**Kick-off memo: ball-handling competition robot**

Our student team needs a remotely driven robot that collects a soft ball from the floor, carries it across a carpeted field and delivers it high up. We build two a year, one to compete and one to practise.

**Given by the event**
- Ball: 230 mm across, 1 kg at most.
- Battery: sealed lead, 12 V, 18 Ah, 181 x 167 x 77 mm. One charge must last a 3-minute match.
- Soft padding all round, covering at least 40 to 140 mm above the floor.
- At the start: at most 1050 mm square over the padding and 1100 mm high. It may grow during play.
- At most 65 kg, with battery and padding.

**What it must do**
- Drive at 4 m/s, and move in any direction without turning first.
- Keep up a push of 150 N in any direction, diagonals included.
- Take the ball from the floor ahead of its padding while still rolling.
- Hold the ball with its centre 2.0 m above the floor, within 1.5 s of picking it up.
- Brake at 2.5 m/s² with the ball held high, without tipping.
- Survive a collision with a robot of its own mass at a closing speed of 4 m/s.

**Safety**
- The operator's stop, or a lost radio link, stops every drive.
- A person standing beside the robot can cut the battery with one press.
- After either kind of stop, a raised load comes down no faster than 0.2 m/s.

**Making and cost**
We are a small machine shop working with students. Nobody here may weld, and there is no money for moulds or dies. Parts and material should stay under 8,000 euros a robot. Students change batteries between matches with hand tools.

## Design

**What the brief fixes**

I plan on 50 kg. Adding up the pieces gives nearer 58 kg, so I use 58 kg for loads. The moving masses are estimates: first lift frame 2.8 kg, second 2.2 kg, carriage with gripper and ball 7.5 kg.

**Design decisions**

1. **Four steered wheels.** Roller wheels (mecanum) also move any way, and need no steering. But on a diagonal only two of them push, each with √2 of its rim force. Geared for just 4 m/s, that is 2.83 x 53.4 = 151 N before the rollers' own friction, too little to be sure of the 150 N asked. Four steered wheels give 4 x 48 = 192 N in every direction.

2. **One motor rating and mounting face, used twelve times.** Each is a 60 mm brushless unit with its own driver: 0.4 N m lasting, 0.75 N m at 40 A, 6000 rpm. Eight drive and steer, two lift, one pivots and one turns the gripper wheels. I allow 90% for gearing.

3. **Wheel gearing 6.8 to 1.** The stages are 54/14, 20/34 and a bevel pair of 45/15. Lasting torque is 0.36 x 6.81 = 2.45 N m, or 48 N at the 51 mm radius. At 5000 degrees/s the robot does 4.45 m/s.

4. **Steering 13.1 to 1**, by gears and a toothed belt, gives 4.7 N m. With two wheels carrying everything, scrubbing a 38 mm tread needs about 285 N x 38 mm / 4 = 2.7 N m at a friction of 1. The fork hangs from a 100 x 116 x 8 four-point bearing, which takes load and tilt in one ring.

5. **Three lift movements of 525 mm.** The pivot stands 362 mm high when down, so that the gripper reaches the floor. Its wheels are 335 mm from the pivot, and the ball's centre, once drawn in, about 307 mm. With the same carriage, two movements would each need (2000 - 362 - 307) / 2 + 10 = 676 mm, and would raise the top bar from 992 to about 1142 mm, over the limit. Three fit.

6. **A cascade, not one continuous cord.** With one cord, friction decides which frame moves first. Here a chain pulls the first frame, and cord loops make the other two follow equally. The price is force: (2.8 + 2 x 2.2 + 3 x 7.5) x 9.81 = 291 N at the chain. One motor through 15 to 1 gives 236 N lasting, so there are two, with 471 N. Their peak is 884 N, against about 8.9 kN breaking load for 06B-1 chain. At that peak each second-stage cord carries about 270 N plus its pretension. The material of this 3 mm cord isn't chosen yet; its strength at the knots has to be shown against that load.

7. **Nested tube frames.** The uprights are 25 x 50 x 2 tube with 7.5 mm between frames. Suppose all 12.5 kg sat 1.45 m above the brace and braked at 3 m/s². With the gripper's overhang that makes about 71 N m. On two uprights, at a 5.3 mm hole, the stress is 35,500 / 3115 = 11 MPa, against a yield of about 240 MPa. For braking, strength is ample, so play matters more: ball bearings run on the front, back and side of the neighbouring tube, with 0.25 mm clearance. Braces leaning 15 degrees steady the mast.

8. **Plugs, screws and rivets at the joints**, because nobody may weld. Milled blocks carry the rollers, and those at the corners also join upright to bar by spigots. Where long screws cross the carriage uprights, the gripper arms and the mast's crossbar, nylon blocks or metal sleeves keep the tube from being crushed.

9. **Two driven wheels to take the ball.** Jaws would need the robot to stop and aim. The soft wheels are 102 mm across with a gap of 209 mm, so they squeeze the ball about 10 mm a side. At 8000 degrees/s their rims run at 7.1 m/s, faster than the robot drives, so they draw the ball in while it rolls.

10. **A pivot of 62 to 1.** If gripper and ball, 4.3 kg, all sat at the wheel axes, they would need 4.3 x 9.81 x 0.335 = 14 N m. The drive gives 22 N m lasting. Its large gear sits beside one arm, which puts the gripper 9 mm off the robot's middle. The axle is a fixed hexagon, so an encoder on the other arm can read the angle from it.

11. **Bumpers of foam on spruce.** Two 58 kg robots closing at 4 m/s must lose 232 J. Over 50 mm of foam that averages 4.6 kN. Plywood packers pass it to the rails and the wheel modules' main plates.

12. **Power and cables.** The battery lies low behind the mast as a counterweight. The main breaker stands on a shelf level with the bumper's top, within reach from outside. One trunk climbs to the carriage in an energy chain of 38 mm bend radius. A single CAN line links all drives.

13. **Covers round the gears.** A finger would fit the 39 mm between a wheel module's plates, and the 33 mm between the lift gearbox's. A nylon wall 1.6 mm thick closes each gap; posts or spacers place it, and the plates hold it. The plates over these gears have no lightening holes. The motor plate also reaches out over the steering gear, which would otherwise stand 16 mm past its edge. The lift gearbox's front plate lacks the back one's two motor holes: 19 mm wide, they would let a finger in to the motor pinions, 20 mm behind. Below, that gearbox is open only to the pan, which is 10 mm away and has no holes there. A riveted nylon cap leaves the pivot's pinion open only toward its gear. All this adds about 0.7 kg.

**How each family is made, for two robots a year**
- Rails, uprights, bars, arms: sawn 6061 tube, drilled on the mill. Most are one tube size, which keeps stock cheap.
- Flat metal plates: laser-cut 6061, but steel for the chain's comb. The seats in each gearbox plate are bored in one set-up.
- Bent sheet: laser-cut 5052.
- Roller blocks, tube plugs, anchors: milled 6061. Most hubs, and the cord wheels: turned.
- Spur gears: hobbed at module 1.25. Those of up to 20 teeth are 42CrMo4 steel, the larger ones 7075 aluminium.
- Shafts: mostly sawn hexagon bar with tapped ends, so there are no keyways to cut.
- Gripper plates: routed polycarbonate, which bends and recovers when hit.
- Crush blocks, arm plugs, pivot stops, encoder housings, gear covers: sintered nylon, with no mould.
- Bumpers: routed spruce, plywood and foam, under stretched cloth.
- Bought: motors, bearings, bevels, belts, most pulleys, chain, sprockets, planetary gearbox, most electrics.

**Assembly and service**
1. Rivet pan, rails and cross rails. Fit the four wheel modules, each built on the bench and held by five M6 screws from below.
2. Fit the electrics on the pan.
3. Stand the mast with its gearbox, and lower in the first frame. Fit the stop blocks and the mast's top blocks, then lower in the second frame with the carriage inside it.
4. Add the first frame's top blocks, then crossbars, side plates, braces and chain. Thread the cords with the lift down, and tension both sides alike at the ratchets.
5. Fit the energy chain, the electrics on the shelves, the pivot drive and the gripper, then lay the cables.
6. Slide the bumpers on from four sides and tie their corners.
7. Fit the battery last. Four strap screws and a keyed connector free it.

**Check against the brief**

| Target | Verdict |
|---|---|
| 1050 mm square, 1100 mm high | Met: 940 and 992 mm |
| Padding 40 to 140 mm | Met: 26 to 156 mm |
| 65 kg | 50 kg planned, about 58 kg summed; to be weighed |
| 4 m/s, any direction | Met by calculation: 4.45 m/s |
| 150 N push | Met by calculation: 192 N |
| 1 kg, 230 mm ball from the floor, rolling | To be tested; the lowered gripper clears the bumper by only about 7 mm |
| Ball centre at 2.0 m | Met: 362 + 3 x 515 + 307 = 2214 mm, gripper upright |
| Within 1.5 s | 515 mm at 0.8 m/s is 0.64 s plus ramps, with the pivot's 0.4 s alongside; to be timed |
| Brake at 2.5 m/s², ball high | To be tested; tipping is estimated at 4.4 m/s², and the wheels can exceed that, so the controller caps braking at 3 |
| Collision at 4 m/s | Not shown: 4.6 kN slows 58 kg at 80 m/s², and with the lift high the sum in point 7 then gives about 235 MPa, close to yield. Stronger uprights or a longer foam stroke must be worked out, then tested |
| 3-minute match | To be tested: 120 A throughout would use 6 Ah, and at that current a lead battery gives far less than its rated 18 Ah |
| Stop button, lost link | Stops all drives through the controller; to be tested. Lift, pivot and gripper are cut at once. Shorting the wheel motors at speed could tip the raised robot, so the controller holds the steering and slows the wheels at 3 m/s² before it shorts them: from 4.45 m/s that takes 1.5 s and 3.3 m |
| One press cuts the battery | Met: main breaker on the right shelf |
| Descent below 0.2 m/s | After a stop or lost link: about 0.1 m/s estimated for the lift, and up to 0.1 m/s more while the gripper swings down; to be tested. Together that leaves no margin, and warm windings brake less, so the brakes named next must set after these stops too. After cutting the battery: missed, not assured; the lift gearbox and the pivot drive each need a brake that a spring sets and power releases. Their torques and places have to be worked out, and they add weight and cost |
| Battery change with hand tools | Met: four screws |
| 8,000 euros | Not costed; one motor rating, common tube and no moulds serve it, but the parts list must be priced before release |

**Trade-offs and open hazards**
- No joint has a mechanical brake yet. Shorted motor windings slow the lift and the gripper, but not for certain once the battery is cut. Until the brakes are in, both may be raised only with everyone clear of their fall, because an emergency press of the main breaker can't wait for them to be lowered.
- There is no upper limit switch. The controller counts from the home switch and stops 10 mm short of rubber buffers. If it loses count, the lift hits them at speed: whether buffers, pads and cords bear that has to be worked out, or a switch added.
- Gears need grease and cleaning; three screws free a module's motor plate, and so its spur gears.
- Any mesh that a finger can reach needs a cover. That is missed at the bevel pair beside each wheel, at the gripper's two gears, and where the lift chain runs onto its two sprockets. The first cover has to turn with the steered fork, the second has to clear the belts and the ball, and the third has to let the chain pass; their shapes and fixings have to be worked out.

The model that follows still lacks the two brakes, and the covers for the bevel pairs, the gripper's gears and the chain's sprockets. Each of them guards people near the robot, so they all hold up its release.

design.py (build123d, millimetres) builds the pieces and their assembly, and ends with product, the parts list, where each made piece names the folder of its shop programs. Part 1 of 4:

FILE: design.py
"""Competition robot: four swerve modules, a three-stage cascade lift and a pivoting wheeled gripper."""

import math
from collections import defaultdict
from contextlib import contextmanager

from build123d import *

# Sizes are given as the robot sees them: z up, y forward (the gripper's side), x to its right (the pivot motor's side).
# The assembly stands turned half round about z.

# ---- Stock and fasteners
TUBE_W, TUBE_D, WALL = 25, 50, 2
PLATE, SHEET = 6, 3
HEX, SMALL_HEX, HEX_PLAY = 12, 8, 0.1
PITCH = {3: 0.5, 4: 0.7, 5: 0.8, 6: 1, 8: 1.25}  # ISO coarse threads
CLEAR = {3: 3.4, 4: 4.5, 5: 5.5, 6: 6.6}
ACCESS = {3: 6, 4: 7.5, 5: 9}  # passes an ISO 4762 head
SINK, BIG_SINK = 11.2, 13.44  # ISO 10642 heads, M5 and M6
RIVET_HOLE, CLINCH_HOLE = 4.9, 5.4  # for a 4.8 blind rivet and an M4 self-clinching nut
POST_D, SLEEVE_D, WASHER_D = 12, 10, 16
GRID, GRID_HOLE = 26.2, 5.3  # the row of holes in every upright
LEAD_IN, BEND_R = 0.5, 4
BUFFER = (18, 14, 8)  # the rubber of the lift's and the pivot's stops
BIG_BEARING = (28, 7.5, 31, 1.5)  # outside, width, flange, its thickness
SMALL_BEARING = (16, 5, 18, 1)
WHEEL_BEARING = (22, 6, 25, 1.5)
PRESS = 0.01
BIG_SEAT, SMALL_SEAT, WHEEL_SEAT = (round(size[0] - PRESS, 2) for size in (BIG_BEARING, SMALL_BEARING, WHEEL_BEARING))
RING_PROUD = 0.5  # extended inner rings keep their neighbours off the outer ones
COVER_T, COVER_PLAY = 1.6, 0.2  # the gear covers' walls, and their play between two plates
COVER_R = (59.8, 31)  # inside a module's cover, about the steering hub and the steering gear
COVER_RIVETS = [(-40, -10), (-40, 10)]  # of the pinion cover, from the pivot's pinion

# ---- Gearing
MODULE, BACKLASH, FACE = 1.25, 0.08, 8
PINION_TEETH, PINION_SHIFT = 14, 0.3  # the wheels that it drives are shifted in by as much
FIRST_TEETH, STEER_TEETH = 54, 46
SUN_TEETH, PLANET_TEETH = 34, 20
CLUSTER_HEX, CLUSTER_NECK, BOND = 22, 28, 0.04  # where the two pieces of the double gear meet
FINAL_PINION_TEETH, FINAL_TEETH, FINAL_PINION_W, FINAL_W = 18, 70, 13, 11
REVERSE_TEETH, REVERSE_W = 42, 6
BEVEL_MODULE, BEVEL_TEETH, BEVEL_FACE = 1.5, (15, 45), 9
BELT_PITCH, BELT_W, BELT_LAND, BELT_BACK = 5, 9, 0.57, 1.17  # HTD 5M
GROOVE_W, GROOVE_DEPTH, PULLEY_W = 3.2, 2.2, 12
STEER_BELT = (72, 18, 400)  # teeth of the two pulleys, length
BRIDGE_BELT = (30, 15, 300)
ARM_BELT = (30, 15, 465)
PLANETARY_RATIO = 16

# ---- Motor: CIM face, pilot 19.05 and holes on a circle of 50.8; 8 mm spline, 15 teeth, module 0.5, 30 degrees
MOTOR_D, MOTOR_BODY, MOTOR_REAR_D, MOTOR_REAR, MOTOR_L = 60, 52, 48, 73, 83
MOTOR_PILOT, PILOT_HOLE, MOTOR_BOLTS = 19.05, 19.1, 50.8
MOTOR_SHOULDER, MOTOR_SHAFT, TERMINAL, MOTOR_HOLE_STEP = 7, 25, 62, 30
SPLINE_D, SPLINE_ROOT, SPLINE_TEETH, SPLINE_MODULE, SPLINE_FLANK = 8, 6.8, 15, 0.5, 30
SPLINE_CLEAR, SPLINE_PLAY = 0.2, 0.04  # in a bore: on both diameters, and across a tooth
WHEEL_MOTOR_BODY, CAN_ASIDE = 63, 9.5  # CAN comes in and goes on at either side of the supply

# ---- Chassis
FRAME = 367  # half its width; its length is the same
RAIL_AT, RAIL_L = FRAME - TUBE_W / 2, 510
RAIL_Z, RAIL_TOP = 20, 20 + TUBE_D
PAN_RIVETS = (-160, 0, 160)
BAY_W, BAY_L, BAY_R, OUTER_BAY_X, PAN_RIM = 71, 47, 8, 158, 8  # the pan's lightening holes, and its rim beside the modules
CROSS_RIVETS, CROSS_HOLES = (-90, 30), (-280, -225, -170, -55, 0, 55)
BUMPER, BUMPER_Z, BUMPER_H, BUMPER_R, CLOTH = 470, 26, 130, 26, 0.5
BOARD_OUT, BOARD_T, BOARD_H = 392, 18, 141
END_BOARD_L = 732
PACKER_W, PACKER_H, PACKER_T, PACKER_AT = 50, 98, 6.5, 220
CORNER_LEG, CORNER_W, CORNER_T, CORNER_SCREWS = 118, 20, 4, (55, 105)
BRACKET_L, BRACKET_LEG, BRACKET_BOLTS, BRACKET_SCREWS, BRACKET_SCREW_Z = 200, 30, (-55, 55), (-85, 0, 85), 19
NUT_FLANGE, NUT_HOLE = 1, 7  # M5 rivet nut

# ---- Swerve module, about its steering axis, with the chassis corner at +x +y
TRACK = 595
WHEEL_D, WHEEL_W, RIM_D, WEB_T = 102, 38, 90, 7
AXLE_Z = WHEEL_D / 2
MODULE_OUT, MODULE_IN = FRAME - TRACK / 2, -106.5
RAIL_LINE = RAIL_AT - TRACK / 2
RAIL_BOLTS = (-55, -95)
RISERS = [(RAIL_LINE, s) for s in RAIL_BOLTS] + [(s, RAIL_LINE) for s in RAIL_BOLTS] + [(60, 60)]
POSTS = [(48, 48), (-98, -2), (5, -68)]
POST_SPIGOT, POST_SPIGOT_L = 8, 2
MAIN_Z, MAIN_T = 106, 10
SLEW_BORE, SLEW_D, SLEW_W, SLEW_SHOULDER, SLEW_LIP = 100, 116, 8, 105, 111.5  # four-point bearing
KEEPER_R, KEEPER_ANGLES = 64, (20, 128, 235)
CUP_Z, CUP_D, BASE_TEETH_Z, BASE_TOP = 122.5, 99, 117, 129
GEAR_Z, COLUMN_SEAT = 145, 6
CLUSTER_STEP = GEAR_Z - CUP_Z - SMALL_BEARING[3] - RING_PROUD
MOTOR_PLATE_Z, MOTOR_Z, MOTOR_REGISTER = 155, 170, 22
DRIVE_ANGLE, STEER_ANGLE, STEER_R, FORK_ANGLE = -45, 135, 46, -90
LEG_T, PLAIN_LEG, GEAR_LEG, LEG_SCREW = 10, -21, 29, 29.5  # inner faces of the legs
LEG_H = MAIN_Z - SHEET - AXLE_Z
BEVEL_AT = MODULE * (SUN_TEETH + PLANET_TEETH) / 2
BEVEL_BOLT_R, BEVEL_BORE, BEVEL_BACK = 19, 27, BEVEL_AT - WHEEL_W / 2
ENCODER_L, ENCODER_W, ENCODER_T, ENCODER_SCREW, ENCODER_LIFT, ENCODER_PLUG = 48, 17, 1.6, 20, 3, -12

# ---- Lift
MAST_Y = 150
MAST_X, STEP = 209.5, 32.5  # middle of the mast's uprights, and inward from frame to frame
FIRST_X, SECOND_X, CARRIAGE_X = MAST_X - STEP, MAST_X - 2 * STEP, MAST_X - 3 * STEP
TRAVEL, OVERRUN = 525, 10  # the controller stops the lift so far short of its upper buffers
PAD, PAD_T, LANDING_T = (120, 44), 1.5, 8  # rubber between the bars; the thick one lies under the first stage
CARRIAGE_Z = 192  # middle of its bottom bar; the other bottom bars lie under it
SECOND_Z, FIRST_Z = (CARRIAGE_Z - k * (TUBE_W + PAD_T) for k in (1, 2))
MAST_Z = FIRST_Z - TUBE_W - LANDING_T
CARRIAGE_TOP_Z = CARRIAGE_Z + 9 * GRID
SECOND_TOP_Z = CARRIAGE_TOP_Z + TUBE_W + PAD_T + TRAVEL
MAST_TOP_Z, FIRST_TOP_Z = 898.5, 951.5  # middles of the top blocks
MAST_BAR_Z, FIRST_BAR_Z = 885, 938  # middles of the crossbars
RIG = 45  # chain and cords behind the mast's middle
BAR_FRONT = 2 * RIG - TUBE_D / 2
BAR_AT, BAR_BACK = BAR_FRONT + TUBE_W / 2, BAR_FRONT + TUBE_W
BAR_HOLES, BAR_END_SCREW = (-13, 0, 13), 6.5
SPIGOT_PLAY, SPIGOT_R, SPIGOT_END = 0.3, 2, 34  # the round corners clear those inside the extrusion
SPIGOT_W, SPIGOT_D = (side - 2 * WALL - SPIGOT_PLAY for side in (TUBE_W, TUBE_D))
PLUG_L, PLUG_SCREW = 32, 25
ROLL_PLAY, TRACK_PLAY = 0.1, 0.25  # along a roller's axle; between a roller and its tube
EDGE_ROLLER, FACE_ROLLER = (19, 6), (12, 4)  # bearings 626 and MR126
EDGE_ROLLER_X, EDGE_ROLLER_Y = STEP - TUBE_W / 2 + 0.5, (TUBE_D + EDGE_ROLLER[0]) / 2 + TRACK_PLAY
FACE_ROLLER_X, FACE_ROLLER_Y = STEP - (TUBE_W + FACE_ROLLER[0]) / 2 - TRACK_PLAY, 20
BLOCK_L, BLOCK_R, NOSE, NOSE_H, ROLLER_BOSS, ROLLER_POCKET = 86, 5, 19, 14, 9.5, 12
ROLLER_SEAT = EDGE_ROLLER_X + EDGE_ROLLER[1] + ROLL_PLAY - 20  # where the 20 mm shoulder ends
SIDE_SCREWS = [(-10, 0), (10, 0), (0, GRID)]  # in a top block, measured down from its middle
BRACE_LEAN, BRACE_L, BRACE_TOP = 15, 792, (-46, 845)
BRACE_TOP_RIVETS, BRACE_LOW_RIVETS = (13, 33, 53), (BRACE_L - 84, BRACE_L - 58, BRACE_L - 32)
GUSSET_TOP = 179
MAST_RIVETS = [(y, z) for y in (-13, 13) for z in (85, 166)]
FOOT_RIVETS = [(y, z) for y in (-48, 48) for z in (33, 57)]
HEEL_ROWS, HEEL_ASIDE = (BRACE_L + 20, BRACE_L + 44), 12  # four rivets in the cross rail, about the brace's own line
STOP_Z, STOP_T, STOP_REACH = FIRST_Z + 21.5 * GRID, 18, 31.5  # the stop block's middle, and how far it stands out and in
STOP_HOLES, STOP_HEAD = [(0, -GRID / 2), (0, GRID / 2)], STOP_Z - FIRST_Z - TRAVEL - TUBE_W / 2 - BUFFER[2]
HOME_Z, HOME_FOOT, HOME_SCREWS, HOME_STAND = 231, 216, (242, 252), 31
MAGNET_D, MAGNET_L, MAGNET_ASIDE = 8, 20, 4  # on the first stage, facing the home switch when the lift is down

# ---- Chain, cords and lift gearbox
CHAIN_PITCH, CHAIN_ROLLER, CHAIN_LINKS, SPROCKET_TEETH = 9.525, 6.35, 186, 15  # 06B-1
SPROCKET_R = CHAIN_PITCH / 2 / math.sin(math.pi / SPROCKET_TEETH)
CHAIN_W, CHAIN_H, SPROCKET_T, SPROCKET_L = 13.5, 8.3, 5, 15.5
CHAIN_SPAN = (CHAIN_LINKS - SPROCKET_TEETH) / 2 * CHAIN_PITCH
OUTPUT_Z = MAST_BAR_Z - CHAIN_SPAN
TENSIONER_Z = 807
DIAMOND_T, DIAMOND_BOLT = 5, 25
CORD_D, CORD_R, SHEAVE_D, SHEAVE_W = 3, 9.5, 25, 10
INNER_SHEAVE, OUTER_SHEAVE = 45.5, 81.5
MOUNT_L, MOUNT_W, MOUNT_HOLE, MOUNT_H = 36, 19, 13, RIG - TUBE_D / 2 - FACE_ROLLER[1]
MOUNT_NECK, SHEAVE_SEAT = 2, MOUNT_H + 2 * FACE_ROLLER[1] + ROLL_PLAY - 12  # where the 12 mm shoulder ends
ANCHOR_W, ANCHOR_BASE, ANCHOR_LUG, ANCHOR_SCREW, DRUM_D, DRUM_W = 19, 12, 6.6, 5.5, 9, 9
CHAIN_SCREW, CHAIN_ROWS, CHAIN_GROOVE = 10, (-6.5, 6.5), CHAIN_H + 0.4
COMB_T, COMB_SEAT, COMB_ROLLERS = 5, 6.5, [OUTPUT_Z + k * CHAIN_PITCH - FIRST_Z for k in (6, 7, 8)]
RATCHET_SLANT, RATCHET_HOLE = 42, 27
GEARBOX_BACK, GEARBOX_GAP = 103.5, 33  # motor face behind the mast's middle; between the plates
FINAL_SPAN = MODULE * (FINAL_PINION_TEETH + FINAL_TEETH) / 2
FIRST_SPAN = MODULE * (PINION_TEETH + FIRST_TEETH) / 2
GEARBOX_BOLTS = [(x, MAST_Z - OUTPUT_Z) for x in (-110, 110)]
GEARBOX_TIES = [(-46, -30), (46, -30)]
GEARBOX_STAND = GEARBOX_BACK - 2 * PLATE - GEARBOX_GAP + TUBE_D / 2 - WALL

# ---- Pivot and gripper; heights of the gripper are measured from the pivot
PIVOT_Z, PIVOT_AHEAD, PIVOT_RANGE = CARRIAGE_Z + 6.5 * GRID, 220, 145  # the last two bring the wheels down to a ball on the floor
STOP_PIN, STOP_PIN_L, OUTRIGGER_BOLTS = (15, 60), 75, (-14, -40)  # forward of the pivot and over it
HUB_CIRCLE = 47.6  # 1.875 inch hub pattern
AXLE_HUB_D, AXLE_HUB_FLATS, AXLE_HUB_SCREW, END_FLOAT = 46, 32, 17, 0.2
PIVOT_GEAR_X, PLANETARY_L = 82, 79.5
PLANETARY_SHAFT = CARRIAGE_X + TUBE_W / 2 - PIVOT_GEAR_X + 2
GRIPPER_X, ARM_X = -9, 65.5
ARM_TAIL, ARM_L, ARM_HOLE = 33, 157, -20
PLATE_BOLTS = [(x, ARM_HOLE + k * GRID) for x in (-ARM_X, ARM_X) for k in (4, 5)]
ARM_PLUG_Z, CRUSH_W, CRUSH_BELOW = ARM_HOLE + 4.5 * GRID, SPIGOT_W - 0.3, 20
NECK_Z, SHOULDER_Z, SHOULDER_X, BRIDGE_Z, ELBOW_Z = 66, 125, 134, 160, 163
U_R, U_Z, INTAKE_X = 120.5, 307, 155.5
INTAKE_D, INTAKE_W = 102, 50
STANDOFFS = [(-138, 249), (138, 249)]
NECK_HOLE, NECK_HOLE_Z = 7, 98
BUSH_D, BUSH_FLANGE, BUSH_FLANGE_T = 12, 18, 2.5
SENSOR_AT, SENSOR_SOCKET, ENCODER_SOCKET = (26, 165), 9, (-18, 6.5)

# ---- Electrics: middle, then length, width and height
BATTERY = (181, 167, 77)
BATTERY_Y = -FRAME + TUBE_W + BATTERY[1] / 2
STRAP_W, STRAP_T, STRAP_R, STRAP_FOOT = 50, 1.5, 2, 24
STRAP_H = BATTERY[2] + PAD_T - 0.3  # squeezes the rubber pad
STRAP_SCREWS = [(s * (BATTERY[0] / 2 + 17), y) for s in (-1, 1) for y in (-15, 15)]
STOP_L, STOP_LEG, STOP_SCREWS = 80, 20, [(-28, 12), (28, 12)]
UNITS = {"Distribution hub": ((0, 245), (226, 111, 40)), "Controller": ((0, -70), (143, 88, 32)), "Main breaker": ((290, -26), (48, 74, 36)),
         "Radio": ((-286, 0), (66, 112, 30)), "Gyro": ((0, 150), (45, 45, 13)), "Signal lamp": ((290, 40), (46, 46, 60)),
         "Battery connector": ((-120, -125), (37, 81, 16))}
SHELF_UNITS = {-1: ["Radio"], 1: ["Main breaker", "Signal lamp"]}  # over the bumpers, in sight and reach from outside; the others stand on the pan
SHELF_X, SHELF_Z, SHELF_W, SHELF_L = FRAME - TUBE_W, RAIL_Z + BOARD_H, 102, 130
SHELF_RIVETS = [(y, z) for y in (-40, 40) for z in (32, 58)]
POLE = 8  # the connector's poles, from its middle and over the pan
EAR_T, EAR_OUT = 5, 6
TRUNK_D, LEAD_D, SIGNAL_D = 8, 6, 3  # the harness to the carriage and the battery leads; a motor's lead; a sensor's
CLIP_H, JUNCTION, JUNCTION_CAN = 6.5, (60, 24, 28), (6, 7)
GRIPPER_LEAD, GRIPPER_SIGNAL, GRIPPER_CLIP = -10, -23, (12, 79)  # where the two leave the junction block; the lead's clip on the rear U plate
SADDLE_H, TRUNK_SADDLE, LEAD_SADDLE, PAN_SADDLE = 17, 55, 80, (100, 165)  # on the carriage's bottom bar, under the outriggers, on the pan
UPRIGHT_SADDLE, TROUGH_SADDLES = 270, (150, 370, 590, 810)

# ---- Energy chain from the mast to the carriage
CARRIER_X, CARRIER_W, CARRIER_H, CARRIER_R, CARRIER_L = -SECOND_X, 20, 15, 38, 1060
CARRIER_END, CARRIER_FOOT, CARRIER_LIFT, CARRIER_HOLES = 30, 3.5, 10.5, [(0, -6), (0, 6)]
STANDOFF_L, TROUGH_H, TROUGH_WALL, TROUGH_Z, TROUGH_SCREW = 25, 20, 1.5, (94, 935), 5.5
TROUGH_Y = TUBE_D / 2 + STANDOFF_L + PLATE
TROUGH_MOUNTS = [(TUBE_W / 2 + PLUG_SCREW - MAST_X, MAST_Z), (-MAST_X, MAST_TOP_Z - GRID)]  # standoffs take the place of these two screws
FIXED_END = (TROUGH_Y + TROUGH_WALL, TROUGH_Z[1] - CARRIER_END / 2)  # y and z of the seats of its two ends
MOVING_END = (FIXED_END[0] + 2 * (CARRIER_LIFT + CARRIER_R), 277)


# ---- Geometry that several pieces share

def polar(r, angle, about=(0, 0)):
    return about[0] + r * math.cos(math.radians(angle)), about[1] + r * math.sin(math.radians(angle))


def heading(a, b):
    return math.degrees(math.atan2(b[1] - a[1], b[0] - a[0]))


def pulley_r(teeth):
    return teeth * BELT_PITCH / (2 * math.pi)


def belt_span(large, small, length):
    """The distance between two pulleys that a belt of this length fits."""
    r1, r2, span = pulley_r(large), pulley_r(small), length / 4
    for _ in range(20):
        a = math.asin((r1 - r2) / span)
        span = (length - math.pi * (r1 + r2) - 2 * a * (r1 - r2)) / (2 * math.cos(a))
    return span


def on_brace(down, aside=0):
    """y and z of a point on the brace, measured from its top."""
    return polar(aside, -BRACE_LEAN, polar(down, -90 - BRACE_LEAN, BRACE_TOP))


def stop_pin_at(angle):
    return polar(math.hypot(*STOP_PIN), heading((0, 0), STOP_PIN) - angle)


def ratchet_holes(x):
    """Across and along a crossbar."""
    return [polar(r, s * RATCHET_SLANT, (s * x, 0))[::-1] for s in (-1, 1) for r in (-RATCHET_HOLE, RATCHET_HOLE)]


def ears(length):
    return [(s * (length / 2 + EAR_OUT), 0) for s in (-1, 1)]


def unit_screws(names):
    return [(x + dx, y) for (x, y), size in map(UNITS.get, names) for dx, _ in ears(size[0])]


PAN_UNITS = [name for name in UNITS if not any(name in names for names in SHELF_UNITS.values())]
HEEL_RIVETS = [on_brace(down, s * HEEL_ASIDE) for down in HEEL_ROWS for s in (-1, 1)]
BEARING_PROUD = BIG_BEARING[3] + RING_PROUD
DRIVE_AT, STEER_AT = polar(FIRST_SPAN, DRIVE_ANGLE), polar(STEER_R, STEER_ANGLE)
JACK_R, STEER_SPAN = belt_span(*STEER_BELT), MODULE * (PINION_TEETH + STEER_TEETH) / 2
JACK_ANGLE = STEER_ANGLE + math.degrees(math.acos((STEER_R ** 2 + JACK_R ** 2 - STEER_SPAN ** 2) / (2 * STEER_R * JACK_R)))
JACK_AT = polar(JACK_R, JACK_ANGLE)
MOTOR_TURNS = [(DRIVE_AT, -90), (STEER_AT, 180)]  # each motor's terminals face inboard
LEG_SCREWS = [(x, y) for x in (PLAIN_LEG - LEG_T / 2, GEAR_LEG + LEG_T / 2) for y in (-LEG_SCREW, LEG_SCREW)]
CROSS_BOLT = (MAST_X - TRACK / 2, 25)
BEVEL_CONE = BEVEL_MODULE * math.hypot(*BEVEL_TEETH) / 2
BEVEL_NOSE = 25  # the pinion's small end, over the axle
HUB_HOLES = [polar(HUB_CIRCLE / 2, a) for a in (45, 135, 225, 315)]
REVERSE_X = MODULE * REVERSE_TEETH / 2
ELBOW_X = REVERSE_X + math.sqrt(belt_span(*BRIDGE_BELT) ** 2 - (ELBOW_Z - BRIDGE_Z) ** 2)
INTAKE_Z = ELBOW_Z + math.sqrt(belt_span(*ARM_BELT) ** 2 - (INTAKE_X - ELBOW_X) ** 2)
ORIGIN = [(0, 0)]
ON_FLOOR = (Align.CENTER, Align.CENTER, Align.MIN)


# ---- Sketches and features

def circles(plane, points, d):
    with BuildSketch(plane) as sketch:
        with Locations(*points):
            Circle(d / 2)
    return sketch.sketch


def outline(points, radius=0, plane=Plane.XY):
    with BuildSketch(plane) as sketch:
        with BuildLine():
            Polyline(*points, close=True)
        make_face()
        if radius:
            fillet(sketch.vertices(), radius)
    return sketch.sketch


def oblong(plane, w, h, radius=0, points=ORIGIN):
    with BuildSketch(plane) as sketch:
        with Locations(*points):
            RectangleRounded(w, h, radius) if radius else Rectangle(w, h)
    return sketch.sketch


def hexagon(across, z=0):
    with BuildSketch(level(z)) as sketch:
        RegularPolygon(across / 2, 6, major_radius=False)
    return sketch.sketch


def spline(clear=0, play=0):
    """The section of a motor's shaft or, with clearances, of a bore for it."""
    pitch_r, slope = SPLINE_MODULE * SPLINE_TEETH / 2, math.tan(math.radians(SPLINE_FLANK))
    radii = [(d + clear) / 2 for d in (SPLINE_ROOT, SPLINE_D)]
    flank = [(r, math.degrees((math.pi * SPLINE_MODULE / 4 + play / 2 + (pitch_r - r) * slope) / r)) for r in radii]
    tooth = [(r, -a) for r, a in flank] + flank[::-1]
    return outline([polar(r, a + k * 360 / SPLINE_TEETH) for k in range(SPLINE_TEETH) for r, a in tooth])


def spline_hole():
    return spline(SPLINE_CLEAR, SPLINE_PLAY)


def hex_hole(across):
    return hexagon(across + HEX_PLAY)


def diamond(middle_r, end_r, reach):
    """A round middle and two round ends, joined by their tangents."""
    a = math.degrees(math.acos((middle_r - end_r) / reach))
    (mx, my), (ex, ey) = polar(middle_r, a), polar(end_r, a, (reach, 0))
    with BuildSketch() as sketch:
        with BuildLine():
            for s in (-1, 1):
                ThreePointArc((s * ex, ey), (s * (reach + end_r), 0), (s * ex, -ey))
                ThreePointArc((mx, s * my), (0, s * middle_r), (-mx, s * my))
                Line((mx, s * my), (ex, s * ey))
                Line((-mx, s * my), (-ex, s * ey))
        make_face()
    return sketch.sketch


def tube_section(w=TUBE_W, d=TUBE_D, z=0):
    with BuildSketch(level(z)) as sketch:
        Rectangle(w, d)
        Rectangle(w - 2 * WALL, d - 2 * WALL, mode=Mode.SUBTRACT)
    return sketch.sketch


def tooth_half_angle(r, teeth, module, shift=0):
    """Half the angle that a 20 degree involute tooth takes at radius r."""
    pressure = math.radians(20)
    roll = math.acos(min(module * teeth / 2 * math.cos(pressure) / r, 1))
    thick = module * (math.pi / 2 + 2 * shift * math.tan(pressure)) - BACKLASH
    return math.degrees(thick / (module * teeth) + math.tan(pressure) - pressure - math.tan(roll) + roll)


def tip_r(teeth, shift=0):
    return MODULE * (teeth / 2 + 1 + shift)


def spur_teeth(teeth, z=0, shift=0):
    """A spur gear's outline, with a tooth on +x."""
    tip = tip_r(teeth, shift)
    root = tip - 2.25 * MODULE
    base = MODULE * teeth / 2 * math.cos(math.radians(20))
    start = base if base > root + 0.1 else root
    flank = [(r, tooth_half_angle(r, teeth, MODULE, shift)) for r in (start, (start + tip) / 2, tip)]
    foot, step = flank[0][1], 360 / teeth
    edges = []
    for a in (k * step for k in range(teeth)):
        for side in (-1, 1):
            edges.append(Edge.make_three_point_arc(*[polar(r, a + side * half) for r, half in flank]))
            if start > root:
                edges.append(Edge.make_line(polar(root, a + side * foot), polar(start, a + side * foot)))
        edges.append(Edge.make_three_point_arc(*[polar(tip, a + side * flank[2][1]) for side in (-1, 0, 1)]))
        edges.append(Edge.make_three_point_arc(*[polar(root, a + turn) for turn in (foot, step / 2, step - foot)]))
    with BuildSketch(level(z)) as sketch:
        make_face(edges)
    return sketch.sketch


def belt_teeth(teeth, z):
    """The outline of an HTD pulley."""
    r = pulley_r(teeth) - BELT_LAND
    with BuildSketch(level(z)) as sketch:
        Circle(r)
        with PolarLocations(r, teeth):
            SlotOverall(2 * GROOVE_DEPTH, GROOVE_W, mode=Mode.SUBTRACT)
    return sketch.sketch


def level(z):
    return Plane.XY.offset(z)


def facing(direction, distance, across=(1, 0, 0)):
    """The plane of a face that looks this way, so far out from the origin."""
    return Plane(Vector(direction) * distance, across, direction)


def turned(*points):
    """Revolves a half section, given as radius and height."""
    revolve(outline(points, plane=Plane.XZ), Axis.Z)


def disc(d, z0, z1, mode=Mode.ADD):
    extrude(circles(level(z0), ORIGIN, d), z1 - z0, mode=mode)


def window(sketch):
    extrude(sketch, 1000, both=True, mode=Mode.SUBTRACT)


def through(points, d, plane=Plane.XY):
    window(circles(plane, points, d))


def blind(face, points, d, depth):
    extrude(circles(face, points, d), -depth, mode=Mode.SUBTRACT)


def tapped(face, points, d, depth):
    """A blind thread, with three pitches of core hole under it."""
    blind(face, points, d, depth)
    blind(face, points, round(d - PITCH[d], 1), depth + 3 * PITCH[d])


def countersink(face, points, d, mouth):
    cone = Solid.make_cone(d / 2, mouth / 2, (mouth - d) / 2, level((d - mouth) / 2))
    add([face * Pos(x, y) * cone for x, y in points], mode=Mode.SUBTRACT)


def hex_bore(across):
    window(hex_hole(across))


def lighten(r, d, count=6, start=0):
    through([polar(r, start + k * 360 / count) for k in range(count)], d)


def bent_angle(flange, leg, width):
    """Sheet that is bent down at the origin: the flange's top is on z = 0, the leg's outside on x = 0."""
    with BuildSketch(Plane.XZ) as section:
        add(outline([(0, 0), (-flange, 0), (-flange, -SHEET), (-SHEET, -SHEET), (-SHEET, -leg), (0, -leg)]))
        for corner, radius in (((0, 0), BEND_R + SHEET), ((-SHEET, -SHEET), BEND_R)):
            fillet(section.vertices().sort_by_distance(corner)[0], radius)
    extrude(section.sketch, width / 2, both=True)


def set_screw_hole(z, hub_d):
    blind(facing((0, 1, 0), hub_d / 2), [(0, -z)], 4, hub_d / 2)


def end_edges(part, axis, index):
    return part.faces().sort_by(axis)[index].outer_wire().edges()


# ---- Chassis and bumpers

def make_chassis_rail():
    """The modules' risers pass its top wall and stand on the bottom one."""
    risers = [(0, s * (TRACK / 2 + at)) for s in (-1, 1) for at in RAIL_BOLTS]
    with BuildPart() as rail:
        extrude(tube_section(), RAIL_L / 2, both=True)
        through(risers, CLEAR[6], Plane.XZ)
        blind(facing((0, 1, 0), TUBE_D / 2), risers, POST_D + 0.5, WALL)
        blind(facing((0, -1, 0), TUBE_D / 2), [(0, at) for at in PAN_RIVETS], RIVET_HOLE, WALL)
        blind(facing((0, 1, 0), TUBE_D / 2), [(0, at) for at in BRACKET_BOLTS], NUT_HOLE, WALL)
        blind(Plane.YZ.offset(TUBE_W / 2), [(z - RAIL_Z - TUBE_D / 2, y) for y, z in SHELF_RIVETS], RIVET_HOLE, WALL)
    return rail.part


def make_cross_rail():
    """Carries one side of the mast and its brace"""
    with BuildPart() as rail:
        extrude(tube_section(), FRAME - TUBE_W - 0.5, both=True)
        inside_screws(facing((0, 1, 0), TUBE_D / 2), [(0, s * (TRACK / 2 + CROSS_BOLT[1])) for s in (-1, 1)], 5)
        blind(facing((0, -1, 0), TUBE_D / 2), [(0, at) for at in CROSS_RIVETS], RIVET_HOLE, WALL)
        through([(z - RAIL_Z - TUBE_D / 2, MAST_Y + y) for y, z in FOOT_RIVETS + HEEL_RIVETS], RIVET_HOLE, Plane.YZ)
        through([(0, at) for at in CROSS_HOLES], 26, Plane.YZ)
    return rail.part


def pan_rivets():
    rim = [p for at in PAN_RIVETS for s in (-1, 1) for p in ((at, s * RAIL_AT), (s * RAIL_AT, at))]
    return rim + [(s * MAST_X, y) for s in (-1, 1) for y in CROSS_RIVETS]


def pan_screws():
    return unit_screws(PAN_UNITS) + [(x, BATTERY_Y + y) for x, y in STRAP_SCREWS] + [(x, BATTERY_Y + BATTERY[1] / 2 + y) for x, y in STOP_SCREWS]


def make_belly_pan():
    arm = TRACK + 2 * MODULE_IN - 2
    wings = [(s * 282, y) for s in (-1, 1) for y in (-120, 0, 120)]
    inner, outer = OUTER_BAY_X - BAY_W / 2, arm / 2 - PAN_RIM
    rim_bays = [(s * (inner + outer) / 2, y) for s in (-1, 1) for y in (-312, -257, -202, 215, 270)]
    bays = [(s * OUTER_BAY_X, y) for s in (-1, 1) for y in (-60, -5, 50, 105, 160)] + [(OUTER_BAY_X, -131)]
    bays += [(x, y) for x in (-79, 0, 79) for y in (-5, 110, 208, 281)]  # none under the lift gearbox, which is open below
    bays += [(s * 40, y) for s in (-1, 1) for y in (-312, -257, -202, -125)] + [(0, -65)]
    with BuildPart() as pan:
        with BuildSketch() as blank:
            Rectangle(2 * FRAME, arm)
            Rectangle(arm, 2 * FRAME)
            fillet(blank.vertices(), 4)
            with Locations(*wings):
                RectangleRounded(104, 110, 10, mode=Mode.SUBTRACT)
            with Locations(*bays):
                RectangleRounded(BAY_W, BAY_L, BAY_R, mode=Mode.SUBTRACT)
            with Locations(*rim_bays):
                RectangleRounded(outer - inner, BAY_L, BAY_R, mode=Mode.SUBTRACT)
        extrude(amount=SHEET)
        through(pan_rivets(), RIVET_HOLE)
        through(pan_screws(), CLINCH_HOLE)
    return pan.part


def make_side_shelf():
    """Stands on the inside of a rail, level with the bumper's top; it has the holes for either side's units"""
    with BuildPart() as shelf:
        bent_angle(SHELF_W, BOARD_H - 3, SHELF_L)
        window(oblong(Plane.XY, 42, SHELF_L - 22, 8, [(-52, 0)]))
        window(oblong(Plane.YZ, SHELF_L - 44, 74, 12, [(0, -56)]))
        window(oblong(Plane.YZ, 56, 24, 8, [(0, -116)]))
        through([(y, z - SHELF_Z) for y, z in SHELF_RIVETS], RIVET_HOLE, Plane.YZ)
        through([(s * x - SHELF_X, s * y) for s, names in SHELF_UNITS.items() for x, y in unit_screws(names)], CLINCH_HOLE)
    return shelf.part


def make_battery_strap():
    """A hat section that draws the battery down on the pan"""
    x, top = BATTERY[0] / 2 + 0.3, STRAP_H
    half = [(x + STRAP_T, top + STRAP_T), (x + STRAP_T, STRAP_T), (x + STRAP_FOOT, STRAP_T), (x + STRAP_FOOT, 0), (x, 0), (x, top)]
    with BuildPart() as strap:
        with BuildSketch(Plane.XZ) as section:
            add(outline(half + [(-a, b) for a, b in reversed(half)]))
            for corners, radius in (((half[1], half[5]), STRAP_R), ((half[0], half[4]), STRAP_R + STRAP_T)):
                fillet([v for v in section.vertices() if any(math.dist((abs(v.X), v.Y), c) < 0.01 for c in corners)], radius)
        extrude(amount=STRAP_W / 2, both=True)
        through(STRAP_SCREWS, 5.2)
    return strap.part


def angle_section(leg):
    return outline([(0, 0), (leg, 0), (leg, SHEET), (SHEET, SHEET), (SHEET, leg), (0, leg)], plane=Plane.YZ)


def make_battery_stop():
    with BuildPart() as stop:
        extrude(angle_section(STOP_LEG), STOP_L / 2, both=True)
        through(STOP_SCREWS, CLEAR[4])
    return stop.part


def make_bumper_bracket():
    screws = [(x, BRACKET_SCREW_Z) for x in BRACKET_SCREWS]
    with BuildPart() as bracket:
        extrude(angle_section(BRACKET_LEG), BRACKET_L / 2, both=True)
        through([(x, BOARD_OUT - BOARD_T - RAIL_AT) for x in BRACKET_BOLTS], 6)
        through(screws, 3.8, Plane.XZ)
        countersink(facing((0, 1, 0), SHEET, (-1, 0, 0)), screws, 3.8, 7)
    return bracket.part


def bumper_board(length):
    """Its inner face is up, its lower edge on y = 0."""
    with BuildPart() as board:
        Box(length, BOARD_H, BOARD_T, align=(Align.CENTER, Align.MIN, Align.MIN))
        blind(level(BOARD_T), [(x, TUBE_D + NUT_FLANGE + BRACKET_SCREW_Z) for x in BRACKET_SCREWS], 2.4, 14)
        blind(facing((0, 1, 0), BOARD_H), [(s * (BOARD_OUT - at), -BOARD_T / 2) for s in (-1, 1) for at in CORNER_SCREWS], 2.1, 18)
    return board.part


def make_end_board():
    return bumper_board(END_BOARD_L)


def make_side_board():
    return bumper_board(2 * BOARD_OUT)


def make_bumper_packer():
    """Passes a blow from the board to the rail under the pad's middle and to a main plate over it"""
    with BuildPart() as packer:
        extrude(oblong(Plane.XY, PACKER_W, PACKER_H, 3), PACKER_T)
    return packer.part


def cushion(inset, round_ends):
    """A bumper's soft shape, inset from the cloth's outside; its back is on z = 0."""
    with BuildPart() as soft:
        Box(2 * (BUMPER - inset if round_ends else BOARD_OUT), BUMPER_H - 2 * inset, BUMPER - BOARD_OUT - inset, align=ON_FLOOR)
        edges = [e for e in soft.edges() if e.center().Z > 0] if round_ends else soft.edges().filter_by(Axis.X).group_by(Axis.Z)[-1]
        fillet(edges, BUMPER_R - inset)
    return soft.part


def make_end_pad():
    return cushion(CLOTH, True)


def make_side_pad():
    return cushion(CLOTH, False)


def bumper_cover(round_ends):
    with BuildPart() as cover:
        add(cushion(0, round_ends))
        add(cushion(CLOTH, round_ends), mode=Mode.SUBTRACT)
    return cover.part


def make_end_cover():
    return bumper_cover(True)


def make_side_cover():
    return bumper_cover(False)


def corner_screws():
    return [p for at in CORNER_SCREWS for p in ((-at, -BOARD_T / 2), (-BOARD_T / 2, -at))]


def make_bumper_corner():
    with BuildPart() as corner:
        extrude(outline([(0, 0), (-CORNER_LEG, 0), (-CORNER_LEG, -CORNER_W), (-CORNER_W - 15, -CORNER_W), (-CORNER_W, -CORNER_W - 15),
                         (-CORNER_W, -CORNER_LEG), (0, -CORNER_LEG)], 4), CORNER_T)
        through(corner_screws(), 3.3)
        countersink(level(CORNER_T), corner_screws(), 3.3, 6)
    return corner.part


# ---- Swerve module

def make_lower_plate():
    o, i = MODULE_OUT, MODULE_IN
    with BuildPart() as plate:
        extrude(outline([(o, o), (i, o), (i, 10), (-50, -50), (10, i), (o, i)], 7), PLATE)
        through(ORIGIN, 112)
        through(RISERS, CLEAR[6])
        countersink(facing((0, 0, -1), 0), [(x, -y) for x, y in RISERS], CLEAR[6], BIG_SINK)
        through([CROSS_BOLT, CROSS_BOLT[::-1]], 5)
    return plate.part


def post_seats(face, points):
    blind(face, points, POST_SPIGOT, POST_SPIGOT_L + 0.2)


def make_main_plate():
    """The steering bearing goes in from below and bears up against the lip"""
    o, i = MODULE_OUT, MODULE_IN
    with BuildPart() as plate:
        extrude(outline([(o, o), (i, o), (i, -10), (-45, -62), (0, -77), (48, i), (o, i)], 7), MAIN_T)
        through(ORIGIN, SLEW_LIP)
        disc(SLEW_D, 0, SLEW_W, Mode.SUBTRACT)
        countersink(facing((0, 0, -1), 0), ORIGIN, SLEW_D, SLEW_D + 2 * LEAD_IN)
        through([JACK_AT], SMALL_SEAT)
        through([(-75, -10), (33, -72)], 18)
        through(RISERS, CLEAR[6])
        countersink(level(MAIN_T), RISERS, CLEAR[6], BIG_SINK)
        through(POSTS + [polar(KEEPER_R, a) for a in KEEPER_ANGLES], 5)
        post_seats(level(MAIN_T), POSTS)
    return plate.part


def motor_holes(centre, turn):
    return [polar(s * MOTOR_BOLTS / 2, turn, centre) for s in (-1, 1)]


def make_motor_plate():
    screws = [p for centre, turn in MOTOR_TURNS for p in motor_holes(centre, turn + 90)]
    with BuildPart() as plate:
        extrude(outline([(64, 60), (-48, 69), (-104, 58), (-114, 0), (3, -82), (64, -48)], 9), PLATE)
        through([DRIVE_AT, STEER_AT], MOTOR_REGISTER)
        through(ORIGIN, 14)
        through([JACK_AT], SMALL_SEAT)
        through(POSTS + screws, CLEAR[5])
        countersink(level(PLATE), POSTS, CLEAR[5], SINK)
        post_seats(facing((0, 0, -1), 0), [(x, -y) for x, y in POSTS])
        countersink(facing((0, 0, -1), 0), [(x, -y) for x, y in screws], CLEAR[5], SINK)
        through([polar(s * ENCODER_SCREW, 45) for s in (-1, 1)], 3)
    return plate.part


def make_motor_spacer():
    """Its spigot centres it in the motor plate, and its bore takes the motor's pilot."""
    r, bore, top, c = MOTOR_D / 2, PILOT_HOLE / 2, MOTOR_Z - MOTOR_PLATE_Z - PLATE, LEAD_IN
    spigot = MOTOR_REGISTER / 2 - 0.02
    with BuildPart() as spacer:
        turned((bore, -3), (spigot - c, -3), (spigot, c - 3), (spigot, 0), (r, 0), (r, top), (bore + c, top), (bore, top - c))
        through(motor_holes((0, 0), 0), CLEAR[5])
        through([polar(20.5, s * a) for s in (-1, 1) for a in (40, 90, 140)], 14)
    return spacer.part


def make_base_pulley():
    """The steering hub and its pulley in one, with a cup for the second gear stage"""
    floor, top = CUP_Z - MAIN_Z, BASE_TOP - MAIN_Z
    with BuildPart() as pulley:
        disc(SLEW_BORE, 0, SLEW_W)
        chamfer(end_edges(pulley, Axis.Z, 0), LEAD_IN)
        disc(SLEW_SHOULDER, SLEW_W, BASE_TEETH_Z - MAIN_Z)
        extrude(belt_teeth(STEER_BELT[0], BASE_TEETH_Z - MAIN_Z), BASE_TOP - BASE_TEETH_Z)
        disc(CUP_D, floor, top, Mode.SUBTRACT)
        through([(BEVEL_AT, 0)], SMALL_SEAT)
        through([(3, -28), (3, 28), (-28, 0)], 34)
        through(LEG_SCREWS, CLEAR[5])
        through(ORIGIN, CLEAR[4])
        blind(level(floor), ORIGIN, 8, COLUMN_SEAT)
    return pulley.part


def make_clamp_ring():
    """Between the fork legs and the steering bearing's inner ring"""
    with BuildPart() as ring:
        disc(SLEW_SHOULDER, 0, SHEET)
        window(oblong(Plane.XY, 32, 78, 12))
        through([(BEVEL_AT, 0)], 26)
        through(LEG_SCREWS, CLEAR[5])
    return ring.part


def fork_leg(axle_hole):
    """A V that straddles the bevel pinion; the axle is on z"""
    w = LEG_SCREW + 5.5
    with BuildPart() as leg:
        with BuildSketch() as side:
            add(outline([(-9, -12), (9, -12), (w, LEG_H - 20), (w, LEG_H), (15, LEG_H), (15, 18), (-15, 18), (-15, LEG_H), (-w, LEG_H), (-w, LEG_H - 20)]))
            fillet([v for v in side.vertices() if v.Y < LEG_H], 7)
        extrude(amount=LEG_T)
        through(ORIGIN, axle_hole)
        tapped(facing((0, 1, 0), LEG_H), [(s * LEG_SCREW, -LEG_T / 2) for s in (-1, 1)], 5, 12)
    return leg.part


def make_plain_fork_leg():
    return fork_leg(10)


def make_tapped_fork_leg():
    return fork_leg(8)


def hub_hollow(z):
    with BuildSketch(level(z)) as sketch:
        Circle(RIM_D / 2 - 3)
        Circle(15, mode=Mode.SUBTRACT)
    return sketch.sketch


def make_wheel_hub():
    h = WHEEL_W / 2
    with BuildPart() as hub:
        disc(RIM_D, -h, h)
        extrude(hub_hollow(-h), WHEEL_W - WEB_T, mode=Mode.SUBTRACT)
        through(ORIGIN, WHEEL_SEAT)
        through([polar(BEVEL_BOLT_R, a) for a in (0, 120, 240)], 4.2)
        lighten(32, 16, start=30)
    return hub.part


def make_centre_column():
    """The double gear's axle; its head holds the encoder magnet"""
    head = GEAR_Z + FACE + SMALL_BEARING[3] + RING_PROUD + 0.1 - CUP_Z
    top, r = MOTOR_PLATE_Z + PLATE - CUP_Z, 3.99
    with BuildPart() as column:
        turned((0, -COLUMN_SEAT), (r - LEAD_IN, -COLUMN_SEAT), (r, LEAD_IN - COLUMN_SEAT), (r, head), (5.5, head), (5.5, top), (0, top))
        blind(level(top), ORIGIN, 6.1, 3)
        tapped(facing((0, 0, -1), COLUMN_SEAT), ORIGIN, 4, 11)
    return column.part


def make_double_gear_hub():
    """The double gear's small wheel. It is hobbed by itself, and its hexagon carries the large one"""
    with BuildPart() as gear:
        extrude(hexagon(CLUSTER_HEX - BOND, CLUSTER_STEP), FACE)
        disc(CLUSTER_NECK - 3, CLUSTER_STEP, CLUSTER_STEP + FACE, Mode.INTERSECT)
        disc(CLUSTER_NECK, FACE, CLUSTER_STEP)
        extrude(spur_teeth(SUN_TEETH), FACE)
        through(ORIGIN, SMALL_SEAT)
    return gear.part


def make_double_gear_wheel():
    with BuildPart() as gear:
        extrude(spur_teeth(FIRST_TEETH, 0, -PINION_SHIFT), FACE)
        window(hexagon(CLUSTER_HEX))
        lighten(21.5, 13, start=30)
    return gear.part


def spur_gear(teeth, width, bore, shift=0, hub=None, set_screw=False, holes=None):
    """A spur gear on z = 0, with its hub (diameter, length) below and a ring of holes (radius, diameter) in its web."""
    with BuildPart() as gear:
        extrude(spur_teeth(teeth, 0, shift), width)
        if hub:
            disc(hub[0], -hub[1], 0)
        window(bore)
        if holes:
            lighten(*holes)
        if set_screw:
            set_screw_hole(4 - hub[1], hub[0])
    return gear.part


def make_motor_pinion():
    return spur_gear(PINION_TEETH, 10, spline_hole(), PINION_SHIFT, (14, MOTOR_SHAFT - MOTOR_SHOULDER - 10))


def make_bevel_shaft_gear():
    return spur_gear(PLANET_TEETH, FACE, hex_hole(SMALL_HEX))


def make_steering_gear():
    return spur_gear(STEER_TEETH, FACE + 0.3, hex_hole(SMALL_HEX), -PINION_SHIFT, (20, GEAR_Z - MAIN_Z - MAIN_T - 1.5 - PULLEY_W), True, (17.5, 12))


def hex_shaft(across, length, thread=None):
    corner = across / math.sqrt(3)
    with BuildPart() as shaft:
        extrude(hexagon(across), length)
        end, rise = across / 2 - 0.2, corner - across / 2 + 0.7
        revolve(outline([(0, 0), (end, 0), (end + rise, rise), (end + rise, length - rise), (end, length), (0, length)], plane=Plane.XZ), Axis.Z, mode=Mode.INTERSECT)
        if thread:
            tapped(level(length), ORIGIN, thread, 2 * thread + 1)
            tapped(facing((0, 0, -1), 0), ORIGIN, thread, 2 * thread + 1)
    return shaft.part


def make_bevel_shaft():
    """Stands proud of its gear, so that the end screws seat on the shaft and leave its bearings free"""
    return hex_shaft(SMALL_HEX, CUP_Z + 1.5 + FACE + END_FLOAT - AXLE_Z - BEVEL_NOSE, 4)


def make_jackshaft():
    return hex_shaft(SMALL_HEX, MOTOR_PLATE_Z - MAIN_Z)


def sleeve(outside, bore, length):
    with BuildPart() as spacer:
        disc(outside, 0, length)
        through(ORIGIN, bore)
    return spacer.part


def pillar(outside, length, thread, depth):
    with BuildPart() as post:
        disc(outside, 0, length)
        tapped(level(length), ORIGIN, thread, depth)
        tapped(facing((0, 0, -1), 0), ORIGIN, thread, depth)
    return post.part


def make_riser():
    return pillar(POST_D, MAIN_Z - RAIL_Z - WALL, 6, 15.5)


def make_corner_post():
    return pillar(POST_D, MAIN_Z - RAIL_Z, 6, 15.5)


def make_motor_post():
    """Its spigots sit in the main plate and the motor plate, and keep the gears at their centres"""
    length, r, spigot, end, c = MOTOR_PLATE_Z - MAIN_Z - MAIN_T, POST_D / 2, POST_SPIGOT / 2 - 0.02, POST_SPIGOT_L, 0.3
    half = [(0, -end), (spigot - c, -end), (spigot, c - end), (spigot, 0), (r, 0)]
    with BuildPart() as post:
        turned(*half, *[(x, length - z) for x, z in reversed(half)])
        through(ORIGIN, 5.2)
    return post.part


def cover_loop(out):
    """Round the steering hub and the steering gear, so far outside their cover's inner face."""
    large, small = (r + out for r in COVER_R)
    a = math.degrees(math.acos((large - small) / JACK_R))
    one = [polar(large, JACK_ANGLE + t) for t in (a, 180, -a)]
    two = [polar(small, JACK_ANGLE + t, JACK_AT) for t in (-a, 0, a)]
    with BuildSketch() as sketch:
        with BuildLine():
            ThreePointArc(*one)
            Line(one[2], two[0])
            ThreePointArc(*two)
            Line(two[2], one[0])
        make_face()
    return sketch.sketch


def make_module_cover():
    """Keeps fingers from the gears between the main plate and the motor plate; the motor posts pass its rings"""
    height = MOTOR_PLATE_Z - MAIN_Z - MAIN_T - COVER_PLAY
    with BuildPart() as cover:
        extrude(cover_loop(COVER_T), height, dir=(0, 0, 1))
        extrude(circles(Plane.XY, POSTS, 20), height)
        window(cover_loop(0))
        through(POSTS, POST_D + 0.2)
    return cover.part


def make_axle_spacer():
    return sleeve(14, 10.2, GEAR_LEG + PLAIN_LEG - 0.1)


def make_encoder_housing():
    with BuildPart() as housing:
        extrude(oblong(Plane.XY, ENCODER_L + 4.6, ENCODER_W + 4.6, 4), 9)
        extrude(oblong(level(ENCODER_LIFT), ENCODER_L + 0.6, ENCODER_W + 0.6, 2), 9, mode=Mode.SUBTRACT)
        window(oblong(Plane.XY, 2 * ENCODER_SCREW - 9, ENCODER_W - 2, 2))
        through([(-ENCODER_SCREW, 0), (ENCODER_SCREW, 0)], CLEAR[3])
    return housing.part


def make_encoder_board():
    with BuildPart() as board:
        extrude(oblong(Plane.XY, ENCODER_L, ENCODER_W, 2), ENCODER_T)
        through([(-ENCODER_SCREW, 0), (ENCODER_SCREW, 0)], 3.2)
    return board.part


# ---- Lift frames: uprights stand on z = 0, bars are centred on it

def grid_holes(first, last):
    return [(0, first + k * GRID) for k in range(int((last - first) / GRID + 0.01) + 1)]


def inside_screws(face, points, d):
    """The heads drop through this wall and bear inside the other, so that they don't crush the tube."""
    through(points, CLEAR[d], face)
    blind(face, points, ACCESS[d], WALL)


def upright(length, last_hole):
    """Perforated from a corner block upward; last_hole, from the top, meets the block or plug there."""
    with BuildPart() as tube:
        extrude(tube_section(), length)
        through(grid_holes(GRID - TUBE_W / 2, length - last_hole - 12) + [(0, length - last_hole)], GRID_HOLE, Plane.XZ)
    return tube.part


def make_mast_upright():
    with BuildPart() as tube:
        extrude(tube_section(z=RAIL_TOP), MAST_TOP_Z - TUBE_W / 2 - RAIL_TOP)
        through(grid_holes(FIRST_Z, MAST_TOP_Z - GRID - 12) + [(0, MAST_TOP_Z - GRID)], GRID_HOLE, Plane.XZ)
        through([(HOME_FOOT - MAST_X, z) for z in HOME_SCREWS], CLEAR[4], Plane.XZ)
        through([(x, STOP_Z + z) for x, z in STOP_HOLES], NUT_HOLE, Plane.XZ)
        inside_screws(Plane.YZ.offset(TUBE_W / 2), [(s * GRID / 2, MAST_Z) for s in (-1, 1)], 5)
        blind(Plane.YZ.offset(TUBE_W / 2), MAST_RIVETS, RIVET_HOLE, WALL)
        blind(Plane.YZ.offset(TUBE_W / 2), [(0, MAST_TOP_Z - GRID)], CLEAR[5], WALL)
    return tube.part


def make_first_stage_upright():
    length, last_hole = FIRST_TOP_Z - FIRST_Z - TUBE_W, GRID - TUBE_W / 2
    with BuildPart() as tube:
        add(upright(length, last_hole))
        blind(Plane.YZ.offset(TUBE_W / 2), [(0, length - last_hole)], CLEAR[5], WALL)
    return tube.part


def make_left_first_stage_upright():
    """Carries the home switch's magnet on its back"""
    with BuildPart() as tube:
        add(make_first_stage_upright())
        inside_screws(facing((0, -1, 0), TUBE_D / 2), [(MAGNET_ASIDE, HOME_Z - FIRST_Z - TUBE_W / 2)], 3)
    return tube.part


def make_second_stage_upright():
    return upright(SECOND_TOP_Z - SECOND_Z - TUBE_W, PLUG_SCREW)


def make_carriage_upright():
    return upright(CARRIAGE_TOP_Z - CARRIAGE_Z - TUBE_W, GRID - TUBE_W / 2)


def pairs(x, apart):
    """Places along a bar: two at each side."""
    return [s * x + d for s in (-1, 1) for d in (-apart, apart)]


def bar_screws(places, rows=(0,)):
    inside_screws(facing((0, 1, 0), TUBE_D / 2, (-1, 0, 0)), [(row, at) for row in rows for at in places], 4)


def bar(x, end_hole=GRID):
    """The tube between two uprights at +-x, with the holes for its spigots."""
    extrude(tube_section(), x - TUBE_W / 2, both=True)
    through([(0, s * (x - end_hole)) for s in (-1, 1)], GRID_HOLE, Plane.XZ)


def sheave_rivet_holes(x):
    blind(facing((0, -1, 0), TUBE_D / 2), [(0, at) for at in pairs(x, MOUNT_HOLE)], RIVET_HOLE, WALL)

def make_mast_bottom_bar():
    with BuildPart() as tube:
        bar(MAST_X, TUBE_W / 2 + PLUG_SCREW)
        through([(0, x) for x, _ in GEARBOX_BOLTS], CLEAR[5], Plane.XZ)
        blind(facing((0, -1, 0), TUBE_D / 2), [(0, x) for x, _ in GEARBOX_BOLTS], POST_D + 0.2, WALL)  # the gearbox's stands pass the back wall
    return tube.part


def make_first_stage_bottom_bar():
    with BuildPart() as tube:
        bar(FIRST_X)
        sheave_rivet_holes(OUTER_SHEAVE)
        bar_screws([-SPROCKET_R + s * CHAIN_SCREW for s in (-1, 1)], CHAIN_ROWS)
    return tube.part


def make_second_stage_bottom_bar():
    with BuildPart() as tube:
        bar(SECOND_X)
        sheave_rivet_holes(INNER_SHEAVE)
        bar_screws(pairs(OUTER_SHEAVE + CORD_R, ANCHOR_SCREW))
    return tube.part


def make_second_stage_top_bar():
    screws = [(y, x) for y in (-GRID / 2, GRID / 2) for x in (-SECOND_X, SECOND_X)]
    with BuildPart() as tube:
        extrude(tube_section(), SECOND_X + TUBE_W / 2, both=True)
        sheave_rivet_holes(INNER_SHEAVE)
        through(screws, CLEAR[5], Plane.YZ)
        blind(facing((-1, 0, 0), TUBE_W / 2, (0, 1, 0)), screws, 11, WALL)  # the screws drop through the top wall
    return tube.part


def make_carriage_bottom_bar():
    with BuildPart() as tube:
        bar(CARRIAGE_X)
        bar_screws(pairs(INNER_SHEAVE + CORD_R, ANCHOR_SCREW))
        blind(facing((0, 1, 0), TUBE_D / 2), [(0, x) for x, _ in ears(JUNCTION[0])], RIVET_HOLE, WALL)
    return tube.part


def make_carriage_top_bar():
    with BuildPart() as tube:
        bar(CARRIAGE_X)
        through([(d, s * (INNER_SHEAVE + CORD_R)) for s in (-1, 1) for d in (-ANCHOR_SCREW, ANCHOR_SCREW)], CLEAR[4], Plane.XZ)
    return tube.part


def crossbar(x, ratchet):
    extrude(tube_section(TUBE_D, TUBE_W), x + TUBE_W / 2, both=True)
    through([(at, s * x) for s in (-1, 1) for at in BAR_HOLES], GRID_HOLE, Plane.XZ)
    through([(0, -ratchet), (0, ratchet)], HEX, Plane.XZ)
    blind(facing((0, -1, 0), TUBE_W / 2), ratchet_holes(ratchet), RIVET_HOLE, WALL)


def make_mast_crossbar():
    with BuildPart() as tube:
        crossbar(MAST_X, OUTER_SHEAVE - CORD_R)
        through(ORIGIN, BIG_BEARING[0] + 0.2, Plane.XZ)
        through([(0, -DIAMOND_BOLT), (0, DIAMOND_BOLT)], SLEEVE_D + 0.2, Plane.XZ)
    return tube.part


def make_first_stage_crossbar():
    with BuildPart() as tube:
        crossbar(FIRST_X, INNER_SHEAVE - CORD_R)
        through([(d, s * OUTER_SHEAVE) for s in (-1, 1) for d in (-MOUNT_HOLE, MOUNT_HOLE)], RIVET_HOLE, Plane.XZ)
    return tube.part


def make_brace():
    with BuildPart() as tube:
        extrude(tube_section(TUBE_W, TUBE_W), BRACE_L)
        through(grid_holes(GRID / 2, BRACE_L - 10), GRID_HOLE, Plane.XZ)
        blind(Plane.YZ.offset(TUBE_W / 2), [(0, at) for at in BRACE_TOP_RIVETS + BRACE_LOW_RIVETS], RIVET_HOLE, WALL)
    return tube.part


def roller_pockets(plane):
    return oblong(plane, 2 * FACE_ROLLER[1] + 0.4, 19, 3, [(-FACE_ROLLER_Y, 0), (FACE_ROLLER_Y, 0)])


def bearing_block(corner):
    """Its nose, with the rollers, points along +x; a spigot on +z enters the upright, and at a corner one on -x enters the bar."""
    nose, axles = Plane.YZ.offset(NOSE), [(-EDGE_ROLLER_Y, 0), (EDGE_ROLLER_Y, 0)]
    with BuildPart() as block:
        extrude(oblong(Plane.YZ, BLOCK_L, TUBE_W, BLOCK_R), TUBE_W / 2, both=True)
        extrude(oblong(Plane.YZ, BLOCK_L, NOSE_H), NOSE)
        extrude(circles(nose, axles, ROLLER_BOSS), EDGE_ROLLER_X - NOSE)
        extrude(oblong(Plane.XY, SPIGOT_W, SPIGOT_D, SPIGOT_R), SPIGOT_END)
        chamfer(end_edges(block, Axis.Z, -1), LEAD_IN)
        if corner:
            extrude(oblong(Plane.YZ, SPIGOT_D, SPIGOT_W, SPIGOT_R), -SPIGOT_END)
            chamfer(end_edges(block, Axis.X, 0), LEAD_IN)
            blind(facing((-1, 0, 0), SPIGOT_END, (0, 1, 0)), ORIGIN, 16, 20)
            blind(level(SPIGOT_END), ORIGIN, 16, 35)
        else:
            tapped(facing((-1, 0, 0), TUBE_W / 2, (0, -1, 0)), SIDE_SCREWS, 5, 12)
        extrude(roller_pockets(nose), -ROLLER_POCKET, mode=Mode.SUBTRACT)
        through([(FACE_ROLLER_X, 0)], 6.1, Plane.XZ)
        blind(Plane.YZ.offset(EDGE_ROLLER_X), axles, 6.1, EDGE_ROLLER_X - ROLLER_SEAT)
        tapped(Plane.YZ.offset(ROLLER_SEAT), axles, 5, 11)
        for s in (-1, 1):
            tapped(facing((0, s, 0), SPIGOT_D / 2), [(0, -s * GRID)] + corner * [(-GRID, 0)], 5, 10)
    return block.part


def make_corner_block():
    return bearing_block(True)


def make_top_block():
    return bearing_block(False)


def make_roller_dowel():
    """Trapped between the shoulders of the two roller axles."""
    with BuildPart() as pin:
        Cylinder(3, 2 * EDGE_ROLLER_Y - 6.4)
        chamfer(pin.edges().filter_by(GeomType.CIRCLE), LEAD_IN)
    return pin.part


def make_tube_plug():
    """Flush with the tube's end at z = 0"""
    with BuildPart() as plug:
        extrude(oblong(Plane.XY, SPIGOT_W, SPIGOT_D, SPIGOT_R), -PLUG_L)
        chamfer(end_edges(plug, Axis.Z, 0), LEAD_IN)
        tapped(Plane.XY, [(0, -GRID / 2), (0, GRID / 2)], 5, 14)
        for s in (-1, 1):
            tapped(facing((0, s, 0), SPIGOT_D / 2), [(0, s * PLUG_SCREW)], 5, 10)
        through(ORIGIN, 13)
    return plug.part


def make_crossbar_plug():
    with BuildPart() as plug:
        extrude(oblong(Plane.XY, SPIGOT_D, SPIGOT_W, SPIGOT_R), -22)
        chamfer(end_edges(plug, Axis.Z, 0), LEAD_IN)
        tapped(Plane.XY, [(-BAR_END_SCREW, 0), (BAR_END_SCREW, 0)], 5, 12)
        tapped(facing((0, -1, 0), SPIGOT_W / 2), [(at, -TUBE_W / 2) for at in BAR_HOLES], 5, 10)
    return plug.part


def side_screws(block_z, bar_z):
    return [(y, block_z - down) for y, down in SIDE_SCREWS] + [(-BAR_AT, bar_z + s * BAR_END_SCREW) for s in (-1, 1)]
